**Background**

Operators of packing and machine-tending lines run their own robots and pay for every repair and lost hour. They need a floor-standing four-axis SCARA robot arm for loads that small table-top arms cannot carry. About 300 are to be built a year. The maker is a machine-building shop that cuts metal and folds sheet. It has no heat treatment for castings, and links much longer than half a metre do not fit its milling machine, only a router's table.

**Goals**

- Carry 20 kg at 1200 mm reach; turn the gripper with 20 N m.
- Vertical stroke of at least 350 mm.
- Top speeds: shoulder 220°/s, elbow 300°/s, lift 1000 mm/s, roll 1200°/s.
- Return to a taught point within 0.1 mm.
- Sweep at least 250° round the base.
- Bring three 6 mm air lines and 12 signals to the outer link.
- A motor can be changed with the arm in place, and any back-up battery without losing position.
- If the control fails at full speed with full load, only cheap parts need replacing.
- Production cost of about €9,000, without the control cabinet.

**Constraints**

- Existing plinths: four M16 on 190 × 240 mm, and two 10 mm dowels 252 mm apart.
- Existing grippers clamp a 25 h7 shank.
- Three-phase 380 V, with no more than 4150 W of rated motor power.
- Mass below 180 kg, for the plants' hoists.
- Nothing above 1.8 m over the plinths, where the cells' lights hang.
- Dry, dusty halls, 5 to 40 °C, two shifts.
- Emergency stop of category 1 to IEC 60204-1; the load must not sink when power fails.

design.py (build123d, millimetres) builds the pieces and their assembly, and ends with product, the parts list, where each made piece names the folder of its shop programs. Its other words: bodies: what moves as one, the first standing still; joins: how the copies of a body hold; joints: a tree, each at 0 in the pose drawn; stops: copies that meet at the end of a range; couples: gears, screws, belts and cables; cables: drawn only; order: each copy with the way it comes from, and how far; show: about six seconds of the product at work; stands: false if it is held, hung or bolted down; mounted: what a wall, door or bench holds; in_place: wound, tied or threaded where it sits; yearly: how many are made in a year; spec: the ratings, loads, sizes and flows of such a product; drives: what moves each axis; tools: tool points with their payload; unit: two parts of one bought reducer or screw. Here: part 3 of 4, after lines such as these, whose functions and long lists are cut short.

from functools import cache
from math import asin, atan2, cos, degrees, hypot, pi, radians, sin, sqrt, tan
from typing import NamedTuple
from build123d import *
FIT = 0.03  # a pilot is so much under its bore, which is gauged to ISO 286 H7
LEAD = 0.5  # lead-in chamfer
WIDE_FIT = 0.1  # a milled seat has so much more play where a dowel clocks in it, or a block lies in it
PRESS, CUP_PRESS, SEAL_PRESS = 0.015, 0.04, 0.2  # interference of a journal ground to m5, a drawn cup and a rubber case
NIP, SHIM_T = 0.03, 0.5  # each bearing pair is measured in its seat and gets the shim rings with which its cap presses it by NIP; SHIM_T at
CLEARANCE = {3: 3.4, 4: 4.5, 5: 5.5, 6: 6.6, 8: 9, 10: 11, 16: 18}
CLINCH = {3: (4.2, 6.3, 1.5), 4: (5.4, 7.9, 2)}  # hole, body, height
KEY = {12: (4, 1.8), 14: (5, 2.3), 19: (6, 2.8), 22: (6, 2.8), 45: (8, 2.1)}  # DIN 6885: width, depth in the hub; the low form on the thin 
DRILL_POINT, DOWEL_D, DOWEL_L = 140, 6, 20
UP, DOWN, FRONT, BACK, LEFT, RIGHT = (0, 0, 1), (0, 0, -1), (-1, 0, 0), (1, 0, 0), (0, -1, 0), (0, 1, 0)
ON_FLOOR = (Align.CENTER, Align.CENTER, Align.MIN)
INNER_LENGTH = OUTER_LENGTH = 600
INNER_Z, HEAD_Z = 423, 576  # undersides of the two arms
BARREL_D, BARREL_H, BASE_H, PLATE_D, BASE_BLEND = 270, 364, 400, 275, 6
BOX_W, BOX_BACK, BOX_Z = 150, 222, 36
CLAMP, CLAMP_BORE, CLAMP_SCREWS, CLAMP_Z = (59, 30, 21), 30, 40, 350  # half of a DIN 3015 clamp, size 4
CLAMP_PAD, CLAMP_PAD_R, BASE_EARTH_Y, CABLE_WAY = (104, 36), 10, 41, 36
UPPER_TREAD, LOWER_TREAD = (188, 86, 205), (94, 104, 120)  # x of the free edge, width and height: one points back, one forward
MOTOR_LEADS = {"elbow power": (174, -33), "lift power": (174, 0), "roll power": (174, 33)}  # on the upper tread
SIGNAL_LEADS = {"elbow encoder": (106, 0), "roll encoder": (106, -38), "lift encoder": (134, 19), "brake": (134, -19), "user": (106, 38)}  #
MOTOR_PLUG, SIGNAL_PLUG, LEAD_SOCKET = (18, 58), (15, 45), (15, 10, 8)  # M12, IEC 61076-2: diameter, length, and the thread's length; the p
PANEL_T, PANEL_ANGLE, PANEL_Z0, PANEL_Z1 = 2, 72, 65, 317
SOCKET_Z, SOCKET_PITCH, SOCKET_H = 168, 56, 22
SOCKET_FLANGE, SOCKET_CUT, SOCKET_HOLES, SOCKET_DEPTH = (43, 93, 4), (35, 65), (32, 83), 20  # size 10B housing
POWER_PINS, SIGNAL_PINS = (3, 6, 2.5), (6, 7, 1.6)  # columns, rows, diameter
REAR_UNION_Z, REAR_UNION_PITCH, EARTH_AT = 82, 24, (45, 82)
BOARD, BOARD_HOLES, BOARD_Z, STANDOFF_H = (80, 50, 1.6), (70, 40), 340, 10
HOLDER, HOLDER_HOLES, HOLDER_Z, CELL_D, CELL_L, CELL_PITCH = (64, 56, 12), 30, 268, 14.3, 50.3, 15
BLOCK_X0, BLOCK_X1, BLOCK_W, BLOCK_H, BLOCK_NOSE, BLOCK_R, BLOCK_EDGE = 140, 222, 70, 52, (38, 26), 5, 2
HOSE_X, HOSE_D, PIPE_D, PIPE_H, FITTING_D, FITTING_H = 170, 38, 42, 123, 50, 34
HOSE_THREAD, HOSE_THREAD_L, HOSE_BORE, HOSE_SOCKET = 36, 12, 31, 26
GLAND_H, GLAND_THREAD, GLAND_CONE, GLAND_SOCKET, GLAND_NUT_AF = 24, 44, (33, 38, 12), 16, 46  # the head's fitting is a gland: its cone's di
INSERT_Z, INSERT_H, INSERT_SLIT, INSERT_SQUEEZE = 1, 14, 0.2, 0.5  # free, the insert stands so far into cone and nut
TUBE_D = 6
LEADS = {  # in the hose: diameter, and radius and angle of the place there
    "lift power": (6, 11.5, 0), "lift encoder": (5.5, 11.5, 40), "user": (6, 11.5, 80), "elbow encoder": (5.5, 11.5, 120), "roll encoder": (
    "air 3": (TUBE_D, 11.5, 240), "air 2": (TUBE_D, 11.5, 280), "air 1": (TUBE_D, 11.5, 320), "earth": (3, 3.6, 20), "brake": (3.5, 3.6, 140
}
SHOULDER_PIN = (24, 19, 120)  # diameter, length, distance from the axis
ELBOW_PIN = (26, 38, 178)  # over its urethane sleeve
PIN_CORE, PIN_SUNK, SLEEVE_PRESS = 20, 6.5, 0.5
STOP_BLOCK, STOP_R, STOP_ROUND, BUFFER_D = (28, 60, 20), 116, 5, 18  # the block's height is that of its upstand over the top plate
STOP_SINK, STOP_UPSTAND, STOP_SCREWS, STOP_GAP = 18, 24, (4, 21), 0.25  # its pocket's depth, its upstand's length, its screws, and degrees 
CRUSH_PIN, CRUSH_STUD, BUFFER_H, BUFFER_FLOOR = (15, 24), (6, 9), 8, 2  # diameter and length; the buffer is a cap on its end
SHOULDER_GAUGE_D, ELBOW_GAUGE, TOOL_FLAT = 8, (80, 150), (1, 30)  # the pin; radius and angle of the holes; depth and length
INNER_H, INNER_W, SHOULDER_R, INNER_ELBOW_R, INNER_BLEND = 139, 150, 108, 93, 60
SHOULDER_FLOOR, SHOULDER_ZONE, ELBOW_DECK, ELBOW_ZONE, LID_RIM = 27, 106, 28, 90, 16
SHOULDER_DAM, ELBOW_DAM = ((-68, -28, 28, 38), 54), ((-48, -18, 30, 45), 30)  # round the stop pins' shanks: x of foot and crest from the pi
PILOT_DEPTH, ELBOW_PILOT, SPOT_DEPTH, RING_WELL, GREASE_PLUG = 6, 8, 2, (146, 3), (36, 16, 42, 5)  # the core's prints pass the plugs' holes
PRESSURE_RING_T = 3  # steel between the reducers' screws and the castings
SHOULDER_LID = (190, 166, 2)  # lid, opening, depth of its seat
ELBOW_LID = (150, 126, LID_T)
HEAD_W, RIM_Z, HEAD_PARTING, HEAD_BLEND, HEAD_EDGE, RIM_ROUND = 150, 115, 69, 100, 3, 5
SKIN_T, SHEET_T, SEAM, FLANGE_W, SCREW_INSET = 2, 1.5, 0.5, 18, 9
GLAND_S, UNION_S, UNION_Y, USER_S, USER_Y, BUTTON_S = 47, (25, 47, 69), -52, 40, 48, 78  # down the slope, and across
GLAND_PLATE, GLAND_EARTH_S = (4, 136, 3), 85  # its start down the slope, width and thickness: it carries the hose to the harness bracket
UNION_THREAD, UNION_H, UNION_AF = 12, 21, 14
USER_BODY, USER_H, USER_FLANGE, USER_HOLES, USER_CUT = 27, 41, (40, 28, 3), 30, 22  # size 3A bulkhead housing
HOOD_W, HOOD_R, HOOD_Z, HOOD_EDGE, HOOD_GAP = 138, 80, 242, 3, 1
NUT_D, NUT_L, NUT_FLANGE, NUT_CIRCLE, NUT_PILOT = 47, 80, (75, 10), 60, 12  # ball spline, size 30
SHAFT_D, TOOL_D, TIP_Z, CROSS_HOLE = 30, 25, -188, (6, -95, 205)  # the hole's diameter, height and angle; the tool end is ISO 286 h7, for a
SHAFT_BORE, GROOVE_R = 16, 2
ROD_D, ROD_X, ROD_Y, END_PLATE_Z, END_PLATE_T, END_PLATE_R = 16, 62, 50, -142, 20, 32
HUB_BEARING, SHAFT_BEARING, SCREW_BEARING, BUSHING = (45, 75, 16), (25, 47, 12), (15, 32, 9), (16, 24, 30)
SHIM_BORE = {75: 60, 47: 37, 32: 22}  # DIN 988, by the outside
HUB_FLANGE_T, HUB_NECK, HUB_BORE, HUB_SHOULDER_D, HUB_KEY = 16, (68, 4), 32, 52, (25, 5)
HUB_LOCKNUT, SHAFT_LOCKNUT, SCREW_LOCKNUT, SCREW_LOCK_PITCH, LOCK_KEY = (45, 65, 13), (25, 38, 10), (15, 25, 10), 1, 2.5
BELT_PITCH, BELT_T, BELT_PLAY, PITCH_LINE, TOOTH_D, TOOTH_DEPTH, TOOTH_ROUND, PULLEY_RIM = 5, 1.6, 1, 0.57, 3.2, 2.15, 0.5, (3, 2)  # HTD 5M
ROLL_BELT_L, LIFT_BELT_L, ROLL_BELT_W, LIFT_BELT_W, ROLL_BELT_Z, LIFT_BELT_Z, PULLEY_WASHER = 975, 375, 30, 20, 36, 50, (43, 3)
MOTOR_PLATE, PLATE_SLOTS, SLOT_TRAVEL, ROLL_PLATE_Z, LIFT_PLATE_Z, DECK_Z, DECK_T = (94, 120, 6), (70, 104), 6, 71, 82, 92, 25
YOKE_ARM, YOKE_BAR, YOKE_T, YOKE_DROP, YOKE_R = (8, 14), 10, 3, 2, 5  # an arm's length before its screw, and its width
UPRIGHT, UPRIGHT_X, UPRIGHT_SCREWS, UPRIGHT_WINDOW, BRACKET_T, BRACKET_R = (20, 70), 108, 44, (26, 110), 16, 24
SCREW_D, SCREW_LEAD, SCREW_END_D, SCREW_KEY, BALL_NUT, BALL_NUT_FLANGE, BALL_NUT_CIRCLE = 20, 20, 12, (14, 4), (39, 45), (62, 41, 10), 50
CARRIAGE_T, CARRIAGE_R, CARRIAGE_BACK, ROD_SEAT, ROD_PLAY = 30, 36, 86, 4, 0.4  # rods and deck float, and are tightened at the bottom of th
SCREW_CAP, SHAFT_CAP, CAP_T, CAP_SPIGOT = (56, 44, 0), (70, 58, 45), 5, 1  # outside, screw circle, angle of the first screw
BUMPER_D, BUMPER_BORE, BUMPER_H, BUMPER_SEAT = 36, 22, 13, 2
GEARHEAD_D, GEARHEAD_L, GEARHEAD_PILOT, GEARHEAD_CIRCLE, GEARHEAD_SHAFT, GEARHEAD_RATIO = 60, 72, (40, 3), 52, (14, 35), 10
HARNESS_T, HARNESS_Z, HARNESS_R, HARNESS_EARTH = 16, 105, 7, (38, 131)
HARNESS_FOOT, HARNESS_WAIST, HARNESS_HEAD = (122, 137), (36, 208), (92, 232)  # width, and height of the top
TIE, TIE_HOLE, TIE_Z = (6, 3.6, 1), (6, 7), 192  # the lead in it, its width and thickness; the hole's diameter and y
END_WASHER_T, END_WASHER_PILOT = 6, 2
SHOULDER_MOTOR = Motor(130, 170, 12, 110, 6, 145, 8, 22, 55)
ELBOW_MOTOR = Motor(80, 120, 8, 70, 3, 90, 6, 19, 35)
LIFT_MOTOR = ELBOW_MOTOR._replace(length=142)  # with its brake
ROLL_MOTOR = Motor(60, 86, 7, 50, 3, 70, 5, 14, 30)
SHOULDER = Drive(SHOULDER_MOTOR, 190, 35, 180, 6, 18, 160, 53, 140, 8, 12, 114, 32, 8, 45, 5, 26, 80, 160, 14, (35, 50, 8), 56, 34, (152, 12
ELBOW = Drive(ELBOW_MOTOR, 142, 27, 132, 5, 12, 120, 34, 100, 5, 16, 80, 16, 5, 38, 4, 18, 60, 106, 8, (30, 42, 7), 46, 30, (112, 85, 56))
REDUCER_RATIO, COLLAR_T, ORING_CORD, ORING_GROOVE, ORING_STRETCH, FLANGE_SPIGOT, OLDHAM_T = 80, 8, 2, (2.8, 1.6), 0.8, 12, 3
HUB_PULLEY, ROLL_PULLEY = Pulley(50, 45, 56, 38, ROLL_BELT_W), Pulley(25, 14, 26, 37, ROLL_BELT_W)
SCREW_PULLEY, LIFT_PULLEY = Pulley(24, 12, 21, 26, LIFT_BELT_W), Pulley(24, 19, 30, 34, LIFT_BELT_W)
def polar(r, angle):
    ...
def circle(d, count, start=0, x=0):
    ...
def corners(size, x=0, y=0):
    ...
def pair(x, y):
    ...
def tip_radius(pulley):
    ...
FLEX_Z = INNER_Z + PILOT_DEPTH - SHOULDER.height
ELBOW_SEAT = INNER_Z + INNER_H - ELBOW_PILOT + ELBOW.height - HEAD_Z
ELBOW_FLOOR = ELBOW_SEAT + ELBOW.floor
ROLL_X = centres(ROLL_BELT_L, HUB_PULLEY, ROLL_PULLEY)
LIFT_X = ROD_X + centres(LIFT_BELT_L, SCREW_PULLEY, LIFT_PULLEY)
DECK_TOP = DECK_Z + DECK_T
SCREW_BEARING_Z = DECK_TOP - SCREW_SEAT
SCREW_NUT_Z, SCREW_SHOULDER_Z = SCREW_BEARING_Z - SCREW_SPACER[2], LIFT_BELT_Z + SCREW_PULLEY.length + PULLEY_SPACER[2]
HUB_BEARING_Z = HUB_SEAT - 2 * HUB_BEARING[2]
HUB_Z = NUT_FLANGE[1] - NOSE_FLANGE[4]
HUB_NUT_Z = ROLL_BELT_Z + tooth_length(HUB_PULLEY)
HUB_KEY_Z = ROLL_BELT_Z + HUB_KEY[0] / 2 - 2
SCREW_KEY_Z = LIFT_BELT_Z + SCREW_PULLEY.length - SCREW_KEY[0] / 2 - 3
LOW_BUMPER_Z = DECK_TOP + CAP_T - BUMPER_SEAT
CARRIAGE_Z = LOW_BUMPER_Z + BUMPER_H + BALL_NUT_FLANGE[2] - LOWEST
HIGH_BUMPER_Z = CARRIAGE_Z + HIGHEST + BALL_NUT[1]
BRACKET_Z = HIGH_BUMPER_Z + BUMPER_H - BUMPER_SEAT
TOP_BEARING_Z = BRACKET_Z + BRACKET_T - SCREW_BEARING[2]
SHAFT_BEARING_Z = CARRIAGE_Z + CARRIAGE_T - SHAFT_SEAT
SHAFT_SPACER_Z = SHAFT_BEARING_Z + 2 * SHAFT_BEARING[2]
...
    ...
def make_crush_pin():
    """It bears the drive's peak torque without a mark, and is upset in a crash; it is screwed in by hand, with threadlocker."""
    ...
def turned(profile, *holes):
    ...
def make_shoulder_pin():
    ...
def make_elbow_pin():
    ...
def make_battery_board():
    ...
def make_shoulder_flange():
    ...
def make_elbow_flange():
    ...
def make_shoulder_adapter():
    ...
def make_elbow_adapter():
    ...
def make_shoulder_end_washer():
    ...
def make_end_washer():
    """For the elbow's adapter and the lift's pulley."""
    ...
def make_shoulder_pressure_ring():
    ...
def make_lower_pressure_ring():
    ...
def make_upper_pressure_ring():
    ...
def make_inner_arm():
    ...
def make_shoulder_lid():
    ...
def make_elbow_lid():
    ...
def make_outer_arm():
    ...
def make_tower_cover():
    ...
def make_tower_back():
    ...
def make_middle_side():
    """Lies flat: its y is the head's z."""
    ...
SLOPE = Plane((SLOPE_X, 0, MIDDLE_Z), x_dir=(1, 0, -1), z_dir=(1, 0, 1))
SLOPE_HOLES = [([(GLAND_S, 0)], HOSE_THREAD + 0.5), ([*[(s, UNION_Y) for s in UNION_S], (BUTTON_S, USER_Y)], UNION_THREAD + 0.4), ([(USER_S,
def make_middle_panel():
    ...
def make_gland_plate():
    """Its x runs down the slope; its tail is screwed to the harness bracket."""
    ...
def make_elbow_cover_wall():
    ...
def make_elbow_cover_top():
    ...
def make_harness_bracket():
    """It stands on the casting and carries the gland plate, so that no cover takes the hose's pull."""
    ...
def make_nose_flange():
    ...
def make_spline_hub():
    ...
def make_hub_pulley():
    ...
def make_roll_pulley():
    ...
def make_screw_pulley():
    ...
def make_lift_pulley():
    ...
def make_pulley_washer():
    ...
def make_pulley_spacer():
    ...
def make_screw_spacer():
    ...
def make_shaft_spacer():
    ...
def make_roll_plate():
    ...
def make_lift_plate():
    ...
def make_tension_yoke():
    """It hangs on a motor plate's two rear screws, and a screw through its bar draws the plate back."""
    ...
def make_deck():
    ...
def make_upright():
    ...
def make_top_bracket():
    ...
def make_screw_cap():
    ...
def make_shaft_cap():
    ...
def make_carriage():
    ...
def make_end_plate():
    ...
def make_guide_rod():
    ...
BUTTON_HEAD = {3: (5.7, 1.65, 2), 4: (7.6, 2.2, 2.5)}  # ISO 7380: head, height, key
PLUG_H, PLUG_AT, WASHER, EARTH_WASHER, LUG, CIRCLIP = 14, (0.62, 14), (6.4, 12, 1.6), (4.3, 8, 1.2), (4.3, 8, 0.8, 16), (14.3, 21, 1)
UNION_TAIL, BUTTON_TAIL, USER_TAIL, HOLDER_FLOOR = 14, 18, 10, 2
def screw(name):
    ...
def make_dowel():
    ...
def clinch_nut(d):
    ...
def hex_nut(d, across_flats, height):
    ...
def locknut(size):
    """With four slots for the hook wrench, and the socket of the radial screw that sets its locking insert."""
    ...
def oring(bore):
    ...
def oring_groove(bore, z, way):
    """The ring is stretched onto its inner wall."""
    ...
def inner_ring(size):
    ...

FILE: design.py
def outer_ring(size):
    bore, d, width = size
    r, lip = (bore + 0.32 * (d - bore)) / 2 + 0.02, d / 2 - (d - bore) / 6
    return turned([(r, 0.3), (lip, 0.3), (lip, 0), (d / 2, 0), (d / 2, width), (lip, width), (lip, width - 0.3), (r, width - 0.3)])


def shim_ring(size):
    return turned(ring(SHIM_BORE[size[1]], size[1] - WIDE_FIT, 0, SHIM_T))


def lip_seal(size):
    bore, d, width = size[0], size[1] + SEAL_PRESS, size[2]
    return turned([(bore / 2, 0), (d / 2, 0, LEAD), (d / 2, width), (d / 2 - 1.5, width), (d / 2 - 1.5, 2), (bore / 2 + 2, 2), (bore / 2 + 2, width - 1), (bore / 2, width - 2)])


def plug_points(m):
    """Where the power lead and the encoder lead leave a motor."""
    return [(m.frame / 2 + PLUG_H, 0, -round(PLUG_AT[0] * m.length)), (m.frame / 2 + PLUG_H, 0, PLUG_AT[1] - m.length)]


def rotor_profile(m, gap=0):
    journal, drum = m.shaft / 2 + 3 + gap, round(m.frame / 4) + 10 * gap
    return [(0, 20 - m.length - gap), (journal / 2 + gap, 20 - m.length - gap), (journal / 2 + gap, 34 - m.length - gap), (drum, 34 - m.length - gap), (drum, gap - 16), (journal, gap - 16), (journal, m.pilot_h + 1)]


def motor_case(m):
    """Origin on the mounting face, the shaft toward +z, the keyed plugs toward +x."""
    with BuildSketch() as frame:
        Rectangle(m.frame, m.frame)
        Circle(m.circle / 2 + m.screw + 2, mode=Mode.INTERSECT)
    with BuildSketch() as stator:
        add(frame.sketch)
        with PolarLocations(m.circle / 2 + m.screw, 4, 45):
            Circle(2 * m.screw + 1, mode=Mode.SUBTRACT)
    with BuildPart() as part:
        prism(frame.sketch, 0, -m.flange)
        prism(stator.sketch, -m.flange, -m.length)
        chamfer(part.faces().sort_by(Axis.Z)[0].edges(), 1)
        turn([(0, 0), ((m.pilot - FIT) / 2, 0), ((m.pilot - FIT) / 2, m.pilot_h, LEAD), (0, m.pilot_h)])
        with Locations(*plug_points(m)):
            Box(PLUG_H + 1, 26, 20, align=(Align.MAX, Align.CENTER, Align.CENTER))
        turn([*rotor_profile(m, 0.04), (0, m.pilot_h + 1)], Mode.SUBTRACT)
        drill(*motor_holes(m))
    return part.part


def motor_rotor(m):
    with BuildPart() as part:
        turn([*rotor_profile(m), ((m.shaft - FIT) / 2, m.pilot_h + 1), ((m.shaft - FIT) / 2, m.shaft_l, LEAD), (0, m.shaft_l)])
        key(m.shaft, m.pilot_h + 4, m.shaft_l - 2)
        if m is not ROLL_MOTOR:
            drill(*shaft_end(m.shaft, m.shaft_l))
    return part.part


def race(j, gap):
    """The crossed-roller track between the reducer's two rings."""
    r, z, v = j.out_d / 2 + gap, j.ring_h / 2 + 2, 2.5
    return [(r, z - v - gap), (r + v + gap, z), (r, z + v + gap)]


def flexspline(j):
    cup, r, heel = j.cup_d / 2, j.out_d / 2 + 0.04, j.orings[0] / 2 - 3
    with BuildPart() as part:
        turn([(heel, 0), ((j.ring_d - FIT) / 2, 0, LEAD), ((j.ring_d - FIT) / 2, j.ring_h, 1), (r, j.ring_h), *race(j, 0.04)[::-1], (r, 3), (heel, 3), (heel, 2), (cup + 1, 2), (cup + 1, j.height - 2), (cup, j.height - 2), (cup, 1), (heel, 1)])
        oring_groove(j.orings[0], 0, 1)
        drill(*ring_holes(j))
    return part.part


def circular_spline(j):
    cup, r = j.cup_d / 2, j.out_d / 2
    with BuildPart() as part:
        turn([(cup + 4, 4), (r, 4), *race(j, 0), (r, j.ring_h), (r - FIT / 2, j.ring_h + 1), (r - FIT / 2, j.height, LEAD), (cup + 1.1, j.height), (cup + 1.1, j.wave_z), (cup + 4, j.wave_z - 3)])
        oring_groove(j.orings[1], j.height, -1)
        drill(*output_holes(j))
    return part.part


def wave_generator(j):
    """The unit's Oldham coupling joins hub and cam, so the cam centres itself in the flexspline."""
    cam, top, face, gap = j.cup_d / 2 - 0.05, j.height - 2, j.wave_z + j.wave_web, (j.wave_web - OLDHAM_T) / 2
    with BuildPart() as part:
        turn([(j.pilot_d / 2, j.wave_z, LEAD), (cam, j.wave_z, LEAD), (cam, top, LEAD), (cam - 14, top), (cam - 14, face), (j.pilot_d / 2, face)])
        for z in (j.wave_z, face - gap):
            turn(ring(j.collar_d + 1, j.collar_d + 4, z, z + gap), Mode.SUBTRACT)
        drill(*wave_holes(j))
    return part.part


def gearhead_room(gap):
    """The planet carrier and its journal."""
    return [(0, -38 - gap), (22 + gap, -38 - gap), (22 + gap, gap - 14), (10 + gap, gap - 14), (10 + gap, GEARHEAD_PILOT[1] + 1)]


def gearhead_hub(gap):
    """The sun's shaft and its hub for the motor."""
    z = ROLL_MOTOR.pilot_h + 1 - GEARHEAD_L
    return [(14 + gap, z - 20 * gap), (14 + gap, -50 - gap), (17 + gap, -50 - gap), (17 + gap, -44 + gap), (11 + gap, -44 + gap), (11 + gap, -38.5 + 20 * gap), (0, -38.5 + 20 * gap)]


def make_gearhead_case():
    with BuildPart() as part:
        turn([(0, -GEARHEAD_L), (GEARHEAD_D / 2, -GEARHEAD_L), (GEARHEAD_D / 2, 0, LEAD), (GEARHEAD_PILOT[0] / 2 - 0.1, 0), (GEARHEAD_PILOT[0] / 2 - 0.1, GEARHEAD_PILOT[1], LEAD), (0, GEARHEAD_PILOT[1])])
        prism(outline(corners((ROLL_MOTOR.frame + 2, ROLL_MOTOR.frame + 2)), 5), -GEARHEAD_L, 24 - GEARHEAD_L)
        seat([(0, 0)], ROLL_MOTOR.pilot, -GEARHEAD_L, ROLL_MOTOR.pilot_h + 0.5 - GEARHEAD_L)
        turn([*gearhead_room(0.04), (0, GEARHEAD_PILOT[1] + 1)], Mode.SUBTRACT)
        turn([(0, gearhead_hub(0.04)[0][1]), *gearhead_hub(0.04)], Mode.SUBTRACT)
        drill(*GEARHEAD_HOLES)
    return part.part


def make_gearhead_output():
    (d, length), shoulder = GEARHEAD_SHAFT, GEARHEAD_PILOT[1] + 1
    with BuildPart() as part:
        turn([*gearhead_room(0), ((d - FIT) / 2, shoulder), ((d - FIT) / 2, length, LEAD), (0, length)])
        key(d, shoulder + 3, length - 2)
        drill(*shaft_end(d, length))
    return part.part


def make_gearhead_input():
    z0, z1 = gearhead_hub(0)[0][1], ROLL_MOTOR.shaft_l + 1 - GEARHEAD_L
    with BuildPart() as part:
        turn([(0, z1), (ROLL_MOTOR.shaft / 2, z1), (ROLL_MOTOR.shaft / 2, z0, LEAD), *gearhead_hub(0)])
        keyway(ROLL_MOTOR.shaft, z0, z1)
    return part.part


def spline_tracks():
    return circle(SHAFT_D + GROOVE_R / 2, 3, 60)


def make_spline_nut():
    """Origin on the face that bears on the hub."""
    (flange, t), z0 = NUT_FLANGE, NUT_PILOT - NUT_L
    with BuildPart() as part:
        turn([(SHAFT_D / 2 + 0.02, z0, LEAD), (NUT_D / 2, z0, LEAD), (NUT_D / 2, -t), (flange / 2, -t, LEAD), (flange / 2, 0, LEAD), ((NUT_D - FIT) / 2, 0), ((NUT_D - FIT) / 2, NUT_PILOT, LEAD), (SHAFT_D / 2 + 0.02, NUT_PILOT, LEAD)])
        disc(spline_tracks(), 2 * GROOVE_R - 0.04, z0 + 4, NUT_PILOT - 4)  # the rows of balls
        drill(*NUT_HOLES)
    return part.part

def make_spline_shaft():
    """Bought hardened and ground, with its ends machined. The tracks run out over both shoulders, so the balls stay in them while a bumper gives"""
    r, end, journal, z0, (hole, z, angle) = SHAFT_D / 2, TOOL_D / 2, (SHAFT_BEARING[0] + PRESS) / 2, END_PLATE_TOP - SHAFT_BEARING[2], CROSS_HOLE
    with BuildPart() as part:
        turn([(SHAFT_BORE / 2, TIP_Z, LEAD), (end, TIP_Z, 1), (end, z0 - 1), (journal, z0), (journal, END_PLATE_TOP), (r, END_PLATE_TOP), (r, SHAFT_BEARING_Z, LEAD), (end, SHAFT_BEARING_Z), (end, SHAFT_TOP, 1), (SHAFT_BORE / 2, SHAFT_TOP, LEAD)])
        disc(spline_tracks(), 2 * GROOVE_R, END_PLATE_TOP, SHAFT_BEARING_Z, Mode.SUBTRACT)
        with Locations((0, end - TOOL_FLAT[0], TIP_Z)):
            Box(TOOL_D, TOOL_D, TOOL_FLAT[1], align=(Align.CENTER, Align.MIN, Align.MIN), mode=Mode.SUBTRACT)
        drill(Holes("drilled", hole, [(*polar(r, angle), z)], (*polar(1, angle), 0), r, True))
    return part.part


def make_shaft_plug():
    """It keeps the tower's dust from falling through the shaft: origin on the shaft's top."""
    r = (SHAFT_BORE + SEAL_PRESS) / 2
    return turned([(0, -8), (r, -8, LEAD), (r, 0), (r + 2, 0), (r + 2, 1.5), (0, 1.5)])


def make_ball_screw():
    """Bought with its ends machined."""
    z0, z2, z3 = LIFT_BELT_Z + 0.5, SCREW_BEARING_Z + 2 * SCREW_BEARING[2], TOP_BEARING_Z + SCREW_BEARING[2]
    z1, end, journal = SCREW_SHOULDER_Z, (SCREW_END_D - FIT) / 2, SCREW_BEARING[0] / 2
    with BuildPart() as part:
        turn([(0, z0), (end, z0, LEAD), (end, z1), (journal, z1, LEAD), (journal, z2), (SCREW_D / 2, z2), (SCREW_D / 2, TOP_BEARING_Z), (journal, TOP_BEARING_Z), (journal, z3), (CIRCLIP[0] / 2, z3), (CIRCLIP[0] / 2, z3 + 1.1), (journal, z3 + 1.1), (journal, z3 + 4, LEAD), (0, z3 + 4)])
        key_seat(SCREW_END_D, SCREW_KEY, SCREW_KEY_Z)
        drill(*shaft_end(SCREW_END_D, z0, DOWN))
    return part.part


def make_ball_nut():
    """Origin on the face that bears on the carriage."""
    flange, flats, t = BALL_NUT_FLANGE
    with BuildPart() as part:
        turn([(SCREW_D / 2 + 0.03, -t), (flange / 2, -t, LEAD), (flange / 2, 0, LEAD), ((BALL_NUT[0] - FIT) / 2, 0), ((BALL_NUT[0] - FIT) / 2, BALL_NUT[1], LEAD), (SCREW_D / 2 + 0.03, BALL_NUT[1])])
        Box(flats, 2 * flange, 4 * BALL_NUT[1], mode=Mode.INTERSECT)
        drill(clear(5, BALL_NUT_POINTS, -t, DOWN, t))
    return part.part


def make_circlip():
    with BuildPart() as part:
        turn(ring(*CIRCLIP[:2], 0, CIRCLIP[2]))
        Box(CIRCLIP[1], 3, CIRCLIP[2], align=(Align.MIN, Align.CENTER, Align.MIN), mode=Mode.SUBTRACT)
    return part.part


def loose_key(d, size):
    with BuildPart() as part:
        with BuildSketch(Plane.YZ.offset(key_floor(d, size))):
            SlotOverall(size[0] - FIT, KEY[d][0] - FIT, rotation=90)
        extrude(amount=size[1])
    return part.part


def belt(a, b, distance):
    """Lies on the pulleys' tips."""
    lean = degrees(atan2(tip_radius(a) - tip_radius(b), sqrt(distance**2 - (tip_radius(a) - tip_radius(b)) ** 2)))
    with BuildPart() as part:
        for grow, mode in ((BELT_T, Mode.ADD), (0, Mode.SUBTRACT)):
            (x0, y0), (x1, y1) = polar(tip_radius(a) + grow, 90 - lean), polar(tip_radius(b) + grow, 90 - lean)
            with BuildSketch():
                with BuildLine():
                    ThreePointArc((x0, y0), (-tip_radius(a) - grow, 0), (x0, -y0))
                    Line((x0, -y0), (distance + x1, -y1))
                    ThreePointArc((distance + x1, -y1), (distance + tip_radius(b) + grow, 0), (distance + x1, y1))
                    Line((distance + x1, y1), (x0, y0))
                make_face()
            extrude(amount=a.belt_w, mode=mode)
    return part.part


def make_buffer():
    """Origin on the crush pin's end."""
    bore, mouth = (CRUSH_PIN[0] - SLEEVE_PRESS) / 2, BUFFER_FLOOR - BUFFER_H
    return turned([(0, 0), (bore, 0), (bore, mouth, LEAD), (BUFFER_D / 2, mouth), (BUFFER_D / 2, BUFFER_FLOOR, 1), (0, BUFFER_FLOOR)])


def fitting_foot():
    """The outside of both fittings, up to their full diameter."""
    return [(HOSE_BORE / 2, -HOSE_THREAD_L, LEAD), (HOSE_THREAD / 2, -HOSE_THREAD_L, 1), (HOSE_THREAD / 2, 0), (PIPE_D / 2 + 1, 0), (FITTING_D / 2, 13)]


def fitting_mouth(deep):
    """Their crown, and the socket for the hose."""
    r, socket = FITTING_D / 2, HOSE_D / 2 + 0.1
    return [(r, FITTING_H - 8), (r - 2.5, FITTING_H), (socket, FITTING_H, LEAD), (socket, FITTING_H - deep), (HOSE_BORE / 2, FITTING_H - deep)]


def make_hose_fitting():
    return turned(fitting_foot() + fitting_mouth(HOSE_SOCKET))


def make_hose_gland():
    small, large, height = GLAND_CONE
    inside = [(GLAND_THREAD / 2, GLAND_H), (GLAND_THREAD / 2, INSERT_Z + height), (large / 2, INSERT_Z + height), (small / 2, INSERT_Z), (HOSE_BORE / 2, INSERT_Z)]
    return turned([*fitting_foot(), (FITTING_D / 2, GLAND_H, LEAD), *inside])


def make_gland_nut():
    """Origin as the gland's. It drives the insert down the cone, and holds the hose."""
    head = GLAND_H + 1
    with BuildPart() as part:
        turn([(HOSE_BORE / 2, GLAND_NUT_Z, LEAD), (GLAND_THREAD / 2, GLAND_NUT_Z, LEAD), (GLAND_THREAD / 2, head), (FITTING_D / 2, head), *fitting_mouth(GLAND_SOCKET)])
        Box(GLAND_NUT_AF, 2 * FITTING_D, 4 * FITTING_H, mode=Mode.INTERSECT)
    return part.part


def make_hose_insert():
    """The leads are laid in through its slits. Nut and cone squeeze it by 8 %, which shuts the slits and grips each lead with 30 N or more."""
    small, large, height = GLAND_CONE
    with BuildPart() as part:
        turn([(0, 0), (small / 2 + INSERT_SQUEEZE, 0), (large / 2 + INSERT_SQUEEZE, height), (large / 2 + INSERT_SQUEEZE, INSERT_H), (0, INSERT_H)])
        for d, r, angle in LEADS.values():
            with PolarLocations(r, 1, 180 - angle):
                Cylinder(d / 2, INSERT_H, align=ON_FLOOR, mode=Mode.SUBTRACT)
                Box(large / 2, INSERT_SLIT, INSERT_H, align=(Align.MIN, Align.CENTER, Align.MIN), mode=Mode.SUBTRACT)
    return part.part


def make_cable_clamp():
    """One half: origin on the split."""
    with BuildPart() as part:
        Box(*CLAMP, align=ON_FLOOR)
        pierce([(0, 0)], CLAMP_BORE)
        drill(*CLAMP_HOLES)
    return part.part


def tie_span():
    """From its hole to the flank of the harness bracket's waist: the middle and the width."""
    y0, y1 = TIE_HOLE[1] + sqrt(TIE_HOLE[0] ** 2 - TIE[1] ** 2) / 2, HARNESS_WAIST[0] / 2
    return (y0 + y1) / 2, y1 - y0


def make_cable_tie():
    """Round a lead and the bracket's edge: origin on the bracket's front."""
    (d, width, t), span = TIE, tie_span()[1]
    with BuildPart() as part:
        prism(outline(corners((HARNESS_T + d + 2 * t, span + 2 * t), (HARNESS_T - d) / 2), t), -width / 2, width / 2)
        prism(outline(corners((HARNESS_T + d, span), (HARNESS_T - d) / 2)), -width, width, mode=Mode.SUBTRACT)
    return part.part


def make_grease_plug():
    d, length, head, height = GREASE_PLUG
    with BuildPart() as part:
        turn([(0, -length), (d / 2, -length, 1), (d / 2, 0), (head / 2, 0), (head / 2, height, LEAD), (0, height)])
        hexagon(19, height, height - 10.5, Mode.SUBTRACT)
    return part.part


def make_air_union():
    with BuildPart() as part:
        turn([(0, -UNION_TAIL), (UNION_THREAD / 2, -UNION_TAIL, LEAD), (UNION_THREAD / 2, UNION_H - 4), (4.5, UNION_H - 4), (4.5, UNION_H - 2), (6.5, UNION_H - 2), (6.5, UNION_H), (0, UNION_H)])
        hexagon(UNION_AF, 0, UNION_H - 9)
        disc([(0, 0)], TUBE_D + 0.1, -UNION_TAIL, UNION_H, Mode.SUBTRACT)
    return part.part


def make_lead_socket():
    (d, height, deep), r = LEAD_SOCKET, UNION_THREAD / 2
    return turned([(0, -UNION_TAIL), (r, -UNION_TAIL, LEAD), (r, 0), (d / 2, 0), (d / 2, height), (r, height), (r, height - deep - 1), (0, height - deep - 1)])


def lead_plug(size):
    """Origin as its socket's."""
    (d, length), (_, z0, deep), r = size, LEAD_SOCKET, UNION_THREAD / 2
    nut, body = z0 + length / 3, d / 2 - 1
    return turned([(0, z0 - deep), (r, z0 - deep, LEAD), (r, z0), (d / 2, z0), (d / 2, nut, LEAD), (body, nut), (body, z0 + length, 2), (0, z0 + length)])


def make_brake_button():
    return turned([(0, -BUTTON_TAIL), (5, -BUTTON_TAIL), (5, -10), (UNION_THREAD / 2, -10, LEAD), (UNION_THREAD / 2, 0), (7.5, 0), (7.5, 2, LEAD), (4.5, 2), (4.5, 4, LEAD), (0, 4)])


def make_user_socket():
    """Its flanks are scalloped for the heads of its two screws."""
    points = [(side * USER_HOLES / 2, 0) for side in (-1, 1)]
    with BuildPart() as part:
        prism(outline(corners(USER_FLANGE), 6), 0, USER_FLANGE[2])
        prism(outline(corners((USER_BODY, USER_BODY)), 3), 0, USER_H)
        prism(outline(corners((USER_CUT - 1, USER_CUT - 1)), 2), USER_H - 10, USER_H, mode=Mode.SUBTRACT)
        disc(corners((8, 8)) + corners((16, 16)), 1.6, USER_H - 10, USER_H - 3)
        disc([(0, 0)], USER_CUT - 1, -SHEET_T - USER_TAIL, 0)
        disc(points, BUTTON_HEAD[3][0] + 1, USER_FLANGE[2], USER_H, Mode.SUBTRACT)
        disc(points, CLEARANCE[3], 0, USER_FLANGE[2], Mode.SUBTRACT)
    return part.part


def socket(pins):
    """Bulkhead housing of size 10B with its insert and both latches."""
    columns, rows, pin = pins
    (width, length), lever = SOCKET_CUT, [(33, 6), (37, 8), (41, 21), (27, 40), (22, 37), (34, 21)]
    with BuildPart() as part:
        prism(outline(corners(SOCKET_FLANGE), 4), 0, SOCKET_FLANGE[2])
        prism(outline(corners((SOCKET_FLANGE[0], length + 8)), 4), 0, SOCKET_H)
        prism(outline(corners(SOCKET_CUT), 2), SOCKET_H - 12, SOCKET_H, mode=Mode.SUBTRACT)
        prism(outline(corners((width - 1, length - 1)), 2), -SOCKET_DEPTH, 0)
        with Locations((0, 0, SOCKET_H - 12)), GridLocations(width / (columns + 1), length / (rows + 1), columns, rows):
            Cylinder(pin / 2, 8, align=ON_FLOOR)
        for end in (-1, 1):
            for side in (-1, 1):
                extrude(Plane.YZ.offset(side * SOCKET_FLANGE[0] / 2) * outline([(end * y, z) for y, z in lever], 1), 2, dir=(side, 0, 0))
            with Locations((0, end * 26, 36)):
                Cylinder(2.5, SOCKET_FLANGE[0] + 6, rotation=(0, 90, 0))
        disc(corners(SOCKET_HOLES), CLEARANCE[4], 0, SOCKET_FLANGE[2], Mode.SUBTRACT)
    return part.part


CELL_X = [k * CELL_PITCH for k in (-1.5, -0.5, 0.5, 1.5)]
CELL_Z = HOLDER_FLOOR + 2.5 + CELL_D / 2


def make_cell_holder():
    with BuildPart() as part:
        Box(*HOLDER[:2], CELL_Z + 2.5, align=ON_FLOOR)
        with Locations(*[(x, 0, CELL_Z) for x in CELL_X]):
            Cylinder(CELL_D / 2, CELL_L, rotation=(90, 0, 0), mode=Mode.SUBTRACT)
        points = [(x, 0) for x, _ in HOLDER_POINTS]
        disc(points, 7, HOLDER_FLOOR, 2 * CELL_Z, Mode.SUBTRACT)
        disc(points, CLEARANCE[3], 0, HOLDER_FLOOR, Mode.SUBTRACT)
    return part.part


def make_cell():
    return turned([(0, 0), (CELL_D / 2, 0, 0.4), (CELL_D / 2, CELL_L - 1.2, 0.4), (2.55, CELL_L - 1.2), (2.55, CELL_L), (0, CELL_L)])


def make_lug():
    hole, d, t, length = LUG
    with BuildPart() as part:
        disc([(0, 0)], d, 0, t)
        Box(length, 4, t, align=(Align.MIN, Align.CENTER, Align.MIN))
        with Locations((length, 0, 2)):
            Cylinder(2, 7, rotation=(0, 90, 0), align=(Align.CENTER, Align.CENTER, Align.MAX))
        disc([(0, 0)], hole, 0, t, Mode.SUBTRACT)
    return part.part


def make_pillar():
    with BuildPart() as part:
        hexagon(7, 0, PILLAR_L)
        turn([(0, -8), (2, -8, 0.4), (2, 0), (0, 0)])
        drill(tapped(4, [(0, 0)], PILLAR_L, UP, 10))
    return part.part


# ---------------------------------------------------------------- places
FLIP = Rot(0, 180, 0)
PLATE = Pos(0, 0, BARREL_H)
INNER = Pos(0, 0, INNER_Z)
HEAD = Pos(-INNER_LENGTH - OUTER_LENGTH, 0, HEAD_Z)
J1 = Pos(0, 0, FLEX_Z)
J2 = HEAD * Pos(OUTER_LENGTH, 0, ELBOW_SEAT) * FLIP
J1_MOTOR, J2_MOTOR = (place * Pos(0, 0, -j.floor - j.flange_t) for place, j in ((J1, SHOULDER), (J2, ELBOW)))
J1_CASE = J1_MOTOR * Rot(0, 0, 180)  # its plugs face the front window
REAR = Plane.YZ.offset(BOX_BACK).location
REAR_IN = REAR * Pos(0, 0, PANEL_T - STANDOFF_H)
BOARD_AT, HOLDER_AT = (REAR_IN * Pos(0, z) * FLIP for z in (BOARD_Z, HOLDER_Z))
BLOCK = Pos(HOSE_X, 0, BASE_H)
CLAMP_AT = Plane.YZ.offset(HOSE_X).location * Pos(0, CLAMP_Z)
STOPS = [Rot(0, 0, side * STOP_ANGLE) * Pos(STOP_R, 0, BASE_H - STOP_SINK) * Rot(0, 0, 90 - 90 * side) for side in (-1, 1)]
CRUSH_PINS = [p * STOP_HOLES[1].places()[0] for p in STOPS]
PINS = [INNER * Pos(*SHOULDER_PIN_AT[0]) * FLIP, HEAD * Pos(*ELBOW_PIN_AT[0]) * FLIP]
LIDS = [INNER * Pos(0, 0, INNER_H - SHOULDER_LID[2]), INNER * Pos(-INNER_LENGTH, 0, ELBOW_LID[2]) * FLIP]
PLUGS = [INNER * Pos(0, 0, SHOULDER_FLOOR - SPOT_DEPTH), INNER * Pos(-INNER_LENGTH, 0, INNER_H - ELBOW_DECK + SPOT_DEPTH) * FLIP]
HOOD = HEAD * Pos(OUTER_LENGTH, 0, RIM_Z + HOOD_GAP)
ON_SLOPE = HEAD * SLOPE.location
SCREW = HEAD * Pos(ROD_X, 0)
DECK = HEAD * Pos(0, 0, DECK_Z)
BRACKET = HEAD * Pos(0, 0, BRACKET_Z)
CARRIAGE = HEAD * Pos(0, 0, CARRIAGE_Z)
END_PLATE = HEAD * Pos(0, 0, END_PLATE_Z)
LIFT_PLATE, ROLL_PLATE = HEAD * Pos(LIFT_X, 0, LIFT_PLATE_Z), HEAD * Pos(ROLL_X, 0, ROLL_PLATE_Z)
J3_MOTOR = LIFT_PLATE * Pos(0, 0, MOTOR_PLATE[2]) * Rot(180, 0, 0)
GEARHEAD = ROLL_PLATE * Pos(0, 0, MOTOR_PLATE[2]) * FLIP
J4_MOTOR = GEARHEAD * Pos(0, 0, -GEARHEAD_L)
PULLEYS = [HEAD * Pos(ROLL_X, 0, ROLL_BELT_Z) * Rot(0, 0, 180), SCREW * Pos(0, 0, LIFT_BELT_Z), HEAD * Pos(LIFT_X, 0, LIFT_BELT_Z)]
MOTOR_PLATES = (ROLL_PLATE, LIFT_PLATE)
YOKES = [p * Pos(0, 0, -YOKE_DROP) for p in MOTOR_PLATES]
HARNESS = HEAD * Plane.YZ.offset(HARNESS_X - HARNESS_T / 2).location
TIES = [HEAD * Pos(*p, TIE_Z) for p in pair(HARNESS_X - HARNESS_T / 2, tie_span()[0])]
ON_SHELF = {name: Pos(*p, tread[2]) for leads, tread in ((MOTOR_LEADS, UPPER_TREAD), (SIGNAL_LEADS, LOWER_TREAD)) for name, p in leads.items()}
GLAND_EARTH = ON_SLOPE * Pos(GLAND_EARTH_S, 0, -LINED) * FLIP
LUGS = [
    REAR * Pos(*EARTH_AT, -CLINCH[4][2]) * FLIP * Rot(0, 0, 90), CLAMP_AT * Pos(-BASE_EARTH_Y, 0, -CLAMP[2]) * Rot(0, 0, -90),
    HARNESS * Pos(*HARNESS_EARTH, HARNESS_T) * Rot(0, 0, 180), GLAND_EARTH * Pos(0, 0, CLINCH[4][2]) * Rot(0, 0, 90),
    CLAMP_AT * Pos(BASE_EARTH_Y, 0, -CLAMP[2]) * Rot(0, 0, -90), HARNESS * Pos(-HARNESS_EARTH[0], HARNESS_EARTH[1], HARNESS_T),
]


def seated(place, name, holes, lift=0):
    return [place * p * screw(name) for p in holes.places(lift)]


def on_flanks(points, y):
    """Places on both flanks of the head, facing out."""
    return [HEAD * Plane((x, side * y, z), z_dir=(0, side, 0)).location for side in (-1, 1) for x, z in points]


if __name__ == "__main__":
    dowel, end_washer, pulley_washer, stop_block, crush_pin, buffer = make_dowel(), make_end_washer(), make_pulley_washer(), make_stop_block(), make_crush_pin(), make_buffer()
    union, cell, lug, pillar = make_air_union(), make_cell(), make_lug(), make_pillar()
    clamp, tie, grease_plug, earth_washer = make_cable_clamp(), make_cable_tie(), make_grease_plug(), turned(ring(*EARTH_WASHER[:2], 0, EARTH_WASHER[2]))
    middle_side, guide_rod, clinch_3, clinch_4 = make_middle_side(), make_guide_rod(), clinch_nut(3), clinch_nut(4)
    panel_nut, standoff, washer = hex_nut(UNION_THREAD, UNION_AF, 4), turned(ring(3, CLINCH[3][0], 0, STANDOFF_H)), turned(ring(*WASHER[:2], 0, WASHER[2]))
    bumper, bushing = turned(ring(BUMPER_BORE, BUMPER_D, 0, BUMPER_H, LEAD)), turned(ring(BUSHING[0] + FIT, BUSHING[1] + CUP_PRESS, 0, BUSHING[2], LEAD))
    hub_inner, hub_outer, shaft_inner, shaft_outer = inner_ring(HUB_BEARING), outer_ring(HUB_BEARING), inner_ring(SHAFT_BEARING), outer_ring(SHAFT_BEARING)
    screw_inner, screw_outer = inner_ring(SCREW_BEARING), outer_ring(SCREW_BEARING)
    lead_socket, motor_plug, signal_plug, yoke = make_lead_socket(), lead_plug(MOTOR_PLUG), lead_plug(SIGNAL_PLUG), make_tension_yoke()
    assembly = Compound(children=[
        Location() * make_pedestal(),  # Pedestal-1
        PLATE * make_top_plate(),  # Top plate-1
        *seated(PLATE, "Neck screw", TOP_PLATE_HOLES[0]),  # Neck screw
        Pos(*NECK_DOWEL[0], BARREL_H - DOWEL_L / 2) * dowel,  # Dowel-1
        Location() * make_front_panel(),  # Front panel-1
        *[s for h in PANEL_TAPS for s in seated(Location(), "Panel screw", h, PANEL_T)],  # Panel screw
        REAR * make_connector_panel(),  # Connector panel-1
        *seated(Location(), "Panel screw", PEDESTAL_HOLES[5], PANEL_T),  # Panel screw
        REAR * Pos(*SOCKET_POINTS[0], PANEL_T) * socket(POWER_PINS),  # Power socket-1
        REAR * Pos(*SOCKET_POINTS[1], PANEL_T) * socket(SIGNAL_PINS),  # Signal socket-1
        *[REAR * Pos(*p, PANEL_T + SOCKET_FLANGE[2]) * screw("Socket screw") for p in SOCKET_SCREW_POINTS],  # Socket screw
        *[REAR * Pos(*p) * FLIP * clinch_4 for p in SOCKET_SCREW_POINTS + [EARTH_AT]],  # Clinch nut M4
        *[REAR * Pos(*p, PANEL_T) * union for p in REAR_UNION_POINTS],  # Air union
        *[REAR * Pos(*p) * FLIP * panel_nut for p in REAR_UNION_POINTS],  # Panel nut
        *[REAR * Pos(*p, PANEL_T) * FLIP * standoff for p in BOARD_POINTS + HOLDER_POINTS],  # Standoff
        Location() * make_plug_shelf(),  # Plug shelf-1
        *seated(Location(), "Panel screw", SHELF_TAPS, PANEL_T),  # Panel screw
        ON_SHELF["elbow power"] * lead_socket,  # Motor lead socket-1
        ON_SHELF["lift power"] * lead_socket,  # Motor lead socket S-1
        ON_SHELF["roll power"] * lead_socket,  # Motor lead socket M-1
        ON_SHELF["user"] * lead_socket,  # Signal lead socket-1
        ON_SHELF["elbow encoder"] * lead_socket,  # Signal lead socket A-1
        ON_SHELF["lift encoder"] * lead_socket,  # Signal lead socket X-1
        ON_SHELF["roll encoder"] * lead_socket,  # Signal lead socket Y-1
        ON_SHELF["brake"] * lead_socket,  # Signal lead socket T-1
        *[p * Pos(0, 0, -PANEL_T) * FLIP * panel_nut for p in ON_SHELF.values()],  # Panel nut
        ON_SHELF["elbow power"] * motor_plug,  # Motor lead plug-1
        ON_SHELF["lift power"] * motor_plug,  # Motor lead plug S-1
        ON_SHELF["roll power"] * motor_plug,  # Motor lead plug M-1
        ON_SHELF["user"] * signal_plug,  # Signal lead plug-1
        ON_SHELF["elbow encoder"] * signal_plug,  # Signal lead plug A-1
        ON_SHELF["lift encoder"] * signal_plug,  # Signal lead plug X-1
        ON_SHELF["roll encoder"] * signal_plug,  # Signal lead plug Y-1
        ON_SHELF["brake"] * signal_plug,  # Signal lead plug T-1
        BOARD_AT * make_battery_board(),  # Battery board-1
        *[BOARD_AT * Pos(*p, BOARD[2]) * screw("Board screw") for p in corners(BOARD_HOLES)],  # Board screw
        HOLDER_AT * make_cell_holder(),  # Cell holder-1
        *[HOLDER_AT * Pos(x, 0, HOLDER_FLOOR) * screw("Board screw") for x, _ in HOLDER_POINTS],  # Board screw
        *[HOLDER_AT * Pos(x, CELL_L / 2, CELL_Z) * Rot(90, 0, 0) * cell for x in CELL_X],  # Cell
        *[p * lug for p in LUGS],  # Earth lug
        *[p * Pos(0, 0, LUG[2]) * earth_washer for p in LUGS],  # Earth washer
        *[p * Pos(0, 0, LUG[2] + EARTH_WASHER[2]) * screw("Earth screw") for p in LUGS],  # Earth screw
        *[CLAMP_AT * p * clamp for p in (FLIP, Location())],  # Cable clamp
        *seated(CLAMP_AT, "Clamp screw", CLAMP_HOLES[0]),  # Clamp screw
        BLOCK * make_hose_block(),  # Hose block-1
        *seated(BLOCK, "Block screw", BLOCK_HOLES[0]),  # Block screw
        BLOCK * Pos(0, 0, BLOCK_H) * make_hose_pipe(),  # Hose pipe-1
        BLOCK * Pos(0, 0, BLOCK_H + PIPE_H) * make_hose_fitting(),  # Hose fitting-1
        *[p * stop_block for p in STOPS],  # Stop block
        *[p * crush_pin for p in CRUSH_PINS],  # Crush pin
        *[p * Pos(0, 0, CRUSH_PIN[1]) * buffer for p in CRUSH_PINS],  # Buffer
        *[s for p in STOPS for s in seated(p, "Stop screw", STOP_HOLES[0])],  # Stop screw
        J1_CASE * motor_case(SHOULDER_MOTOR),  # Shoulder motor-1
        J1_MOTOR * motor_rotor(SHOULDER_MOTOR),  # Shoulder rotor-1
        *seated(J1_MOTOR, "Shoulder motor screw", motor_holes(SHOULDER_MOTOR)[0]),  # Shoulder motor screw
        J1_MOTOR * make_shoulder_flange(),  # Shoulder flange-1
        *seated(J1_MOTOR, "Shoulder flange screw", flange_holes(SHOULDER)[1]),  # Shoulder flange screw
        J1_MOTOR * Pos(0, 0, SHOULDER.flange_t + FLANGE_SPIGOT / 2) * oring(SHOULDER.orings[2]),  # Shoulder flange O-ring-1
        J1 * Pos(0, 0, FLANGE_SPIGOT - SHOULDER.floor - SHOULDER.seal[2]) * lip_seal(SHOULDER.seal),  # Shoulder seal-1
        J1 * make_shoulder_adapter(),  # Shoulder adapter-1
        J1 * Pos(0, 0, SHOULDER.wave_z + SHOULDER.wave_web) * make_shoulder_end_washer(),  # Shoulder end washer-1
        J1 * Pos(0, 0, SHOULDER.wave_z + SHOULDER.wave_web + END_WASHER_T) * screw("Shoulder end screw"),  # Shoulder end screw-1
        J1 * flexspline(SHOULDER),  # Shoulder flexspline-1
        J1 * circular_spline(SHOULDER),  # Shoulder circular spline-1
        J1 * wave_generator(SHOULDER),  # Shoulder wave generator-1
        *seated(J1, "Shoulder wave screw", wave_holes(SHOULDER)[0]),  # Shoulder wave screw
        *seated(PLATE, "Shoulder ring screw", TOP_PLATE_HOLES[1]),  # Shoulder ring screw
        J1 * Pos(0, 0, 0.4 * ORING_CORD) * oring(SHOULDER.orings[0]),  # Shoulder outer O-ring-1
        J1 * Pos(0, 0, SHOULDER.height - 0.4 * ORING_CORD) * oring(SHOULDER.orings[1]),  # Shoulder inner O-ring-1
        J1 * output_holes(SHOULDER)[1].places(-DOWEL_L / 2)[0] * dowel,  # Dowel-2
        INNER * make_inner_arm(),  # Inner arm-1
        PLUGS[0] * make_shoulder_pressure_ring(),  # Shoulder pressure ring-1
        PLUGS[1] * make_lower_pressure_ring(),  # Lower pressure ring-1
        *seated(INNER, "Shoulder output screw", INNER_HOLES[0], PRESSURE_RING_T),  # Shoulder output screw
        *seated(INNER, "Elbow output screw", INNER_HOLES[1], PRESSURE_RING_T),  # Elbow output screw
        *[p * grease_plug for p in PLUGS],  # Grease plug

        PINS[0] * make_shoulder_pin(),  # Shoulder pin-1
        PINS[0] * Pos(0, 0, SHOULDER_PIN[1] - PIN_SUNK) * screw("Shoulder pin screw"),  # Shoulder pin screw-1
        LIDS[0] * make_shoulder_lid(),  # Shoulder lid-1
        LIDS[1] * make_elbow_lid(),  # Elbow lid-1
        *[s for p, lid in zip(LIDS, (SHOULDER_LID, ELBOW_LID)) for s in seated(p, "Lid screw", lid_holes(lid)[0])],  # Lid screw
        J2_MOTOR * motor_case(ELBOW_MOTOR),  # Elbow motor-1
        J2_MOTOR * motor_rotor(ELBOW_MOTOR),  # Elbow rotor-1
        *seated(J2_MOTOR, "Elbow motor screw", motor_holes(ELBOW_MOTOR)[0]),  # Elbow motor screw
        J2_MOTOR * make_elbow_flange(),  # Elbow flange-1
        *seated(J2_MOTOR, "Elbow flange screw", flange_holes(ELBOW)[1]),  # Elbow flange screw
        J2_MOTOR * Pos(0, 0, ELBOW.flange_t + FLANGE_SPIGOT / 2) * oring(ELBOW.orings[2]),  # Elbow flange O-ring-1
        J2 * Pos(0, 0, FLANGE_SPIGOT - ELBOW.floor - ELBOW.seal[2]) * lip_seal(ELBOW.seal),  # Elbow seal-1
        J2 * make_elbow_adapter(),  # Elbow adapter-1
        J2 * Pos(0, 0, ELBOW.wave_z + ELBOW.wave_web) * end_washer,  # End washer-1
        J2 * Pos(0, 0, ELBOW.wave_z + ELBOW.wave_web + END_WASHER_T) * screw("Elbow end screw"),  # Elbow end screw-1
        J2 * flexspline(ELBOW),  # Elbow flexspline-1
        J2 * circular_spline(ELBOW),  # Elbow circular spline-1
        J2 * wave_generator(ELBOW),  # Elbow wave generator-1
        *seated(J2, "Elbow wave screw", wave_holes(ELBOW)[0]),  # Elbow wave screw
        HEAD * Pos(OUTER_LENGTH, 0, ELBOW_FLOOR) * make_upper_pressure_ring(),  # Upper pressure ring-1
        *seated(HEAD, "Elbow ring screw", OUTER_HOLES[0], PRESSURE_RING_T),  # Elbow ring screw
        J2 * Pos(0, 0, 0.4 * ORING_CORD) * oring(ELBOW.orings[0]),  # Elbow outer O-ring-1
        J2 * Pos(0, 0, ELBOW.height - 0.4 * ORING_CORD) * oring(ELBOW.orings[1]),  # Elbow inner O-ring-1
        J2 * output_holes(ELBOW)[1].places(-DOWEL_L / 2)[0] * dowel,  # Dowel-3
        HEAD * make_outer_arm(),  # Outer arm-1
        PINS[1] * make_elbow_pin(),  # Elbow pin-1
        PINS[1] * turned(ring(PIN_CORE - SLEEVE_PRESS, ELBOW_PIN[0], 0, ELBOW_PIN[1], 1)),  # Elbow buffer-1
        HEAD * Pos(*ELBOW_PIN_AT[0], ELBOW_DAM[1]) * screw("Elbow pin screw"),  # Elbow pin screw-1
        *[HEAD * Pos(0, 0, HUB_BEARING_Z + k * HUB_BEARING[2]) * hub_outer for k in (0, 1)],  # Hub bearing outer
        *[HEAD * Pos(0, 0, HUB_BEARING_Z + k * HUB_BEARING[2]) * hub_inner for k in (0, 1)],  # Hub bearing inner
        HEAD * Pos(0, 0, HUB_BEARING_Z - SHIM_T) * shim_ring(HUB_BEARING),  # Hub shim-1
        HEAD * make_nose_flange(),  # Nose flange-1
        *seated(HEAD, "Nose screw", NOSE_HOLES[0]),  # Nose screw
        HEAD * make_spline_hub(),  # Spline hub-1
        HEAD * Pos(0, 0, HUB_KEY_Z) * loose_key(HUB_BEARING[0], HUB_KEY),  # Hub key-1
        HEAD * Pos(0, 0, HUB_NUT_Z) * Rot(180, 0, 0) * make_hub_pulley(),  # Hub pulley-1
        HEAD * Pos(0, 0, HUB_NUT_Z) * locknut(HUB_LOCKNUT),  # Hub locknut-1
        HEAD * Pos(0, 0, HUB_Z) * make_spline_nut(),  # Spline nut-1
        *seated(HEAD * Pos(0, 0, HUB_Z), "Spline nut screw", NUT_HOLES[0]),  # Spline nut screw
        *[HEAD * Pos(*p) * bushing for p in ROD_POINTS],  # Ball bushing
        ROLL_PLATE * make_roll_plate(),  # Roll plate-1
        GEARHEAD * make_gearhead_case(),  # Gearhead-1
        GEARHEAD * make_gearhead_output(),  # Gearhead output-1
        GEARHEAD * make_gearhead_input(),  # Gearhead input-1
        *seated(ROLL_PLATE, "Gearhead screw", ROLL_PLATE_HOLES[0]),  # Gearhead screw
        J4_MOTOR * motor_case(ROLL_MOTOR),  # Roll motor-1
        J4_MOTOR * motor_rotor(ROLL_MOTOR),  # Roll rotor-1
        *seated(J4_MOTOR, "Roll motor screw", motor_holes(ROLL_MOTOR)[0]),  # Roll motor screw
        PULLEYS[0] * make_roll_pulley(),  # Roll pulley-1
        PULLEYS[1] * make_screw_pulley(),  # Screw pulley-1
        PULLEYS[2] * make_lift_pulley(),  # Lift pulley-1
        *[p * FLIP * pulley_washer for p in PULLEYS[:2]],  # Pulley washer
        PULLEYS[2] * FLIP * end_washer,  # End washer-2
        *[p * FLIP * Pos(0, 0, PULLEY_WASHER[1]) * screw("Pulley screw") for p in PULLEYS[:2]],  # Pulley screw
        PULLEYS[2] * FLIP * Pos(0, 0, END_WASHER_T) * screw("Lift pulley screw"),  # Lift pulley screw-1
        HEAD * Pos(0, 0, ROLL_BELT_Z + BELT_PLAY) * belt(HUB_PULLEY, ROLL_PULLEY, ROLL_X),  # Roll belt-1
        SCREW * Pos(0, 0, LIFT_BELT_Z + BELT_PLAY) * belt(SCREW_PULLEY, LIFT_PULLEY, LIFT_X - ROD_X),  # Lift belt-1
        LIFT_PLATE * make_lift_plate(),  # Lift plate-1
        J3_MOTOR * motor_case(LIFT_MOTOR),  # Lift motor-1
        J3_MOTOR * motor_rotor(LIFT_MOTOR),  # Lift rotor-1
        *seated(J3_MOTOR, "Lift motor screw", motor_holes(LIFT_MOTOR)[0]),  # Lift motor screw
        *[p * Pos(*q, MOTOR_PLATE[2]) * washer for p in MOTOR_PLATES for q in FRONT_SLOTS],  # Plate washer
        *[p * yoke for p in YOKES],  # Tension yoke
        *[p * Pos(*q, MOTOR_PLATE[2] + t) * screw("Plate screw") for p in MOTOR_PLATES for slots, t in ((FRONT_SLOTS, WASHER[2]), (REAR_SLOTS, YOKE_T)) for q in slots],  # Plate screw
        *[s for p in YOKES for s in seated(p, "Tension screw", YOKE_HOLES[1])],  # Tension screw
        DECK * make_deck(),  # Deck-1
        *[DECK * p * washer for p in DECK_HOLES[0].places()],  # Plate washer
        *seated(DECK, "Deck screw", DECK_HOLES[0], WASHER[2]),  # Deck screw
        *[HEAD * Pos(UPRIGHT_X, 0, z - DOWEL_L / 2) * dowel for z in (DECK_TOP, BRACKET_Z)],  # Dowel
        *[SCREW * Pos(0, 0, SCREW_BEARING_Z + k * SCREW_BEARING[2]) * screw_outer for k in (0, 1)],  # Screw bearing outer
        *[SCREW * Pos(0, 0, SCREW_BEARING_Z + k * SCREW_BEARING[2]) * screw_inner for k in (0, 1)],  # Screw bearing inner
        SCREW * Pos(0, 0, SCREW_BEARING_Z + 2 * SCREW_BEARING[2]) * shim_ring(SCREW_BEARING),  # Screw shim-1
        SCREW * Pos(0, 0, SCREW_NUT_Z) * make_screw_spacer(),  # Screw spacer-1
        SCREW * Pos(0, 0, SCREW_NUT_Z) * FLIP * locknut(SCREW_LOCKNUT),  # Screw locknut-1
        PULLEYS[1] * Pos(0, 0, SCREW_PULLEY.length) * make_pulley_spacer(),  # Pulley spacer-1
        SCREW * Pos(0, 0, DECK_TOP) * make_screw_cap(),  # Screw cap-1
        *seated(SCREW * Pos(0, 0, DECK_TOP), "Cap screw", cap_holes(SCREW_CAP)[0]),  # Cap screw
        *[SCREW * Pos(0, 0, z) * bumper for z in (LOW_BUMPER_Z, HIGH_BUMPER_Z)],  # Bumper
        SCREW * make_ball_screw(),  # Ball screw-1
        SCREW * Pos(0, 0, SCREW_KEY_Z) * loose_key(SCREW_END_D, SCREW_KEY),  # Screw key-1
        SCREW * Pos(0, 0, CARRIAGE_Z) * make_ball_nut(),  # Ball nut-1
        *[SCREW * Pos(*p, CARRIAGE_Z - BALL_NUT_FLANGE[2]) * FLIP * screw("Ball nut screw") for p in BALL_NUT_POINTS],  # Ball nut screw
        HEAD * Pos(UPRIGHT_X, 0, DECK_TOP) * make_upright(),  # Upright-1
        *seated(DECK, "Upright screw", DECK_HOLES[1]),  # Upright screw
        BRACKET * make_top_bracket(),  # Top bracket-1
        *seated(BRACKET, "Bracket screw", BRACKET_HOLES[0]),  # Bracket screw
        SCREW * Pos(0, 0, TOP_BEARING_Z) * outer_ring(SCREW_BEARING),  # Top bearing outer-1
        SCREW * Pos(0, 0, TOP_BEARING_Z) * inner_ring(SCREW_BEARING),  # Top bearing inner-1
        SCREW * Pos(0, 0, TOP_BEARING_Z + SCREW_BEARING[2]) * make_circlip(),  # Circlip-1
        CARRIAGE * make_carriage(),  # Carriage-1
        HEAD * make_spline_shaft(),  # Spline shaft-1
        *[HEAD * Pos(0, 0, SHAFT_BEARING_Z + k * SHAFT_BEARING[2]) * shaft_outer for k in (0, 1)],  # Shaft bearing outer
        *[HEAD * Pos(0, 0, SHAFT_BEARING_Z + k * SHAFT_BEARING[2]) * shaft_inner for k in (0, 1)],  # Shaft bearing inner
        HEAD * Pos(0, 0, SHAFT_SPACER_Z) * shim_ring(SHAFT_BEARING),  # Shaft shim-1
        HEAD * Pos(0, 0, SHAFT_SPACER_Z) * make_shaft_spacer(),  # Shaft spacer-1
        HEAD * Pos(0, 0, SHAFT_TOP) * make_shaft_plug(),  # Shaft plug-1
        HEAD * Pos(0, 0, SHAFT_NUT_Z) * locknut(SHAFT_LOCKNUT),  # Shaft locknut-1
        CARRIAGE * Pos(0, 0, CARRIAGE_T) * make_shaft_cap(),  # Shaft cap-1
        *seated(CARRIAGE * Pos(0, 0, CARRIAGE_T), "Cap screw", cap_holes(SHAFT_CAP)[0]),  # Cap screw
        *[HEAD * Pos(*p, END_PLATE_TOP - ROD_SEAT) * guide_rod for p in ROD_POINTS],  # Guide rod
        *seated(CARRIAGE, "Upper rod screw", CARRIAGE_HOLES[0]),  # Upper rod screw
        END_PLATE * make_end_plate(),  # End plate-1
        *seated(END_PLATE, "Lower rod screw", END_PLATE_HOLES[0]),  # Lower rod screw
        HEAD * Pos(0, 0, END_PLATE_TOP - SHAFT_BEARING[2]) * outer_ring(SHAFT_BEARING),  # End bearing outer-1
        HEAD * Pos(0, 0, END_PLATE_TOP - SHAFT_BEARING[2]) * inner_ring(SHAFT_BEARING),  # End bearing inner-1
        HARNESS * make_harness_bracket(),  # Harness bracket-1
        *seated(HARNESS, "Harness screw", HARNESS_HOLES[0]),  # Harness screw
        *seated(HARNESS, "Gland screw", HARNESS_HOLES[1], GLAND_PLATE[2]),  # Gland screw
        *[p * tie for p in TIES],  # Cable tie
        HEAD * make_tower_cover(),  # Tower cover-1
        HEAD * make_tower_back(),  # Tower back-1
        HEAD * make_middle_panel(),  # Middle panel-1
        *[HEAD * Plane.XZ.offset(y).location * middle_side for y in (INSIDE, -HEAD_W / 2)],  # Middle side
        *[p * FLIP * clinch_3 for p in on_flanks(TOWER_SCREWS, INSIDE - SHEET_T) + on_flanks(MIDDLE_SCREWS, INSIDE - SHEET_T)],  # Clinch nut M3
        ON_SLOPE * Pos(0, 0, -LINED) * make_gland_plate(),  # Gland plate-1
        GLAND_EARTH * clinch_4,  # Clinch nut M4-10
        *[p * screw("Cover screw") for points in (TOWER_SCREWS, MIDDLE_SCREWS, LIP_SCREWS[:2], LIP_SCREWS[2:]) for p in on_flanks(points, HEAD_W / 2)],  # Cover screw
        ON_SLOPE * Pos(GLAND_S, 0) * make_hose_gland(),  # Hose gland-1
        ON_SLOPE * Pos(GLAND_S, 0, INSERT_Z) * make_hose_insert(),  # Hose insert-1
        ON_SLOPE * Pos(GLAND_S, 0) * make_gland_nut(),  # Gland nut-1
        ON_SLOPE * Pos(GLAND_S, 0, -LINED) * FLIP * hex_nut(HOSE_THREAD, 46, 6),  # Fitting nut-1
        *[ON_SLOPE * Pos(s, UNION_Y) * Rot(0, 0, 30) * union for s in UNION_S],  # Air union
        ON_SLOPE * Pos(BUTTON_S, USER_Y) * make_brake_button(),  # Brake button-1
        *[ON_SLOPE * Pos(*p, -LINED) * FLIP * panel_nut for p in SLOPE_HOLES[1][0]],  # Panel nut
        ON_SLOPE * Pos(USER_S, USER_Y) * make_user_socket(),  # User socket-1
        *[ON_SLOPE * Pos(*p, USER_FLANGE[2]) * screw("Cover screw") for p in USER_POINTS],  # Cover screw
        *[HEAD * Pos(*p, PILLAR_Z) * pillar for p in PILLAR_POINTS],  # Pillar
        HOOD * make_elbow_cover_wall(),  # Elbow cover wall-1
        HOOD * Pos(0, 0, HOOD_H) * make_elbow_cover_top(),  # Elbow cover top-1
        *seated(HOOD * Pos(0, 0, HOOD_H), "Lid screw", HOOD_HOLES[0]),  # Lid screw
    ])
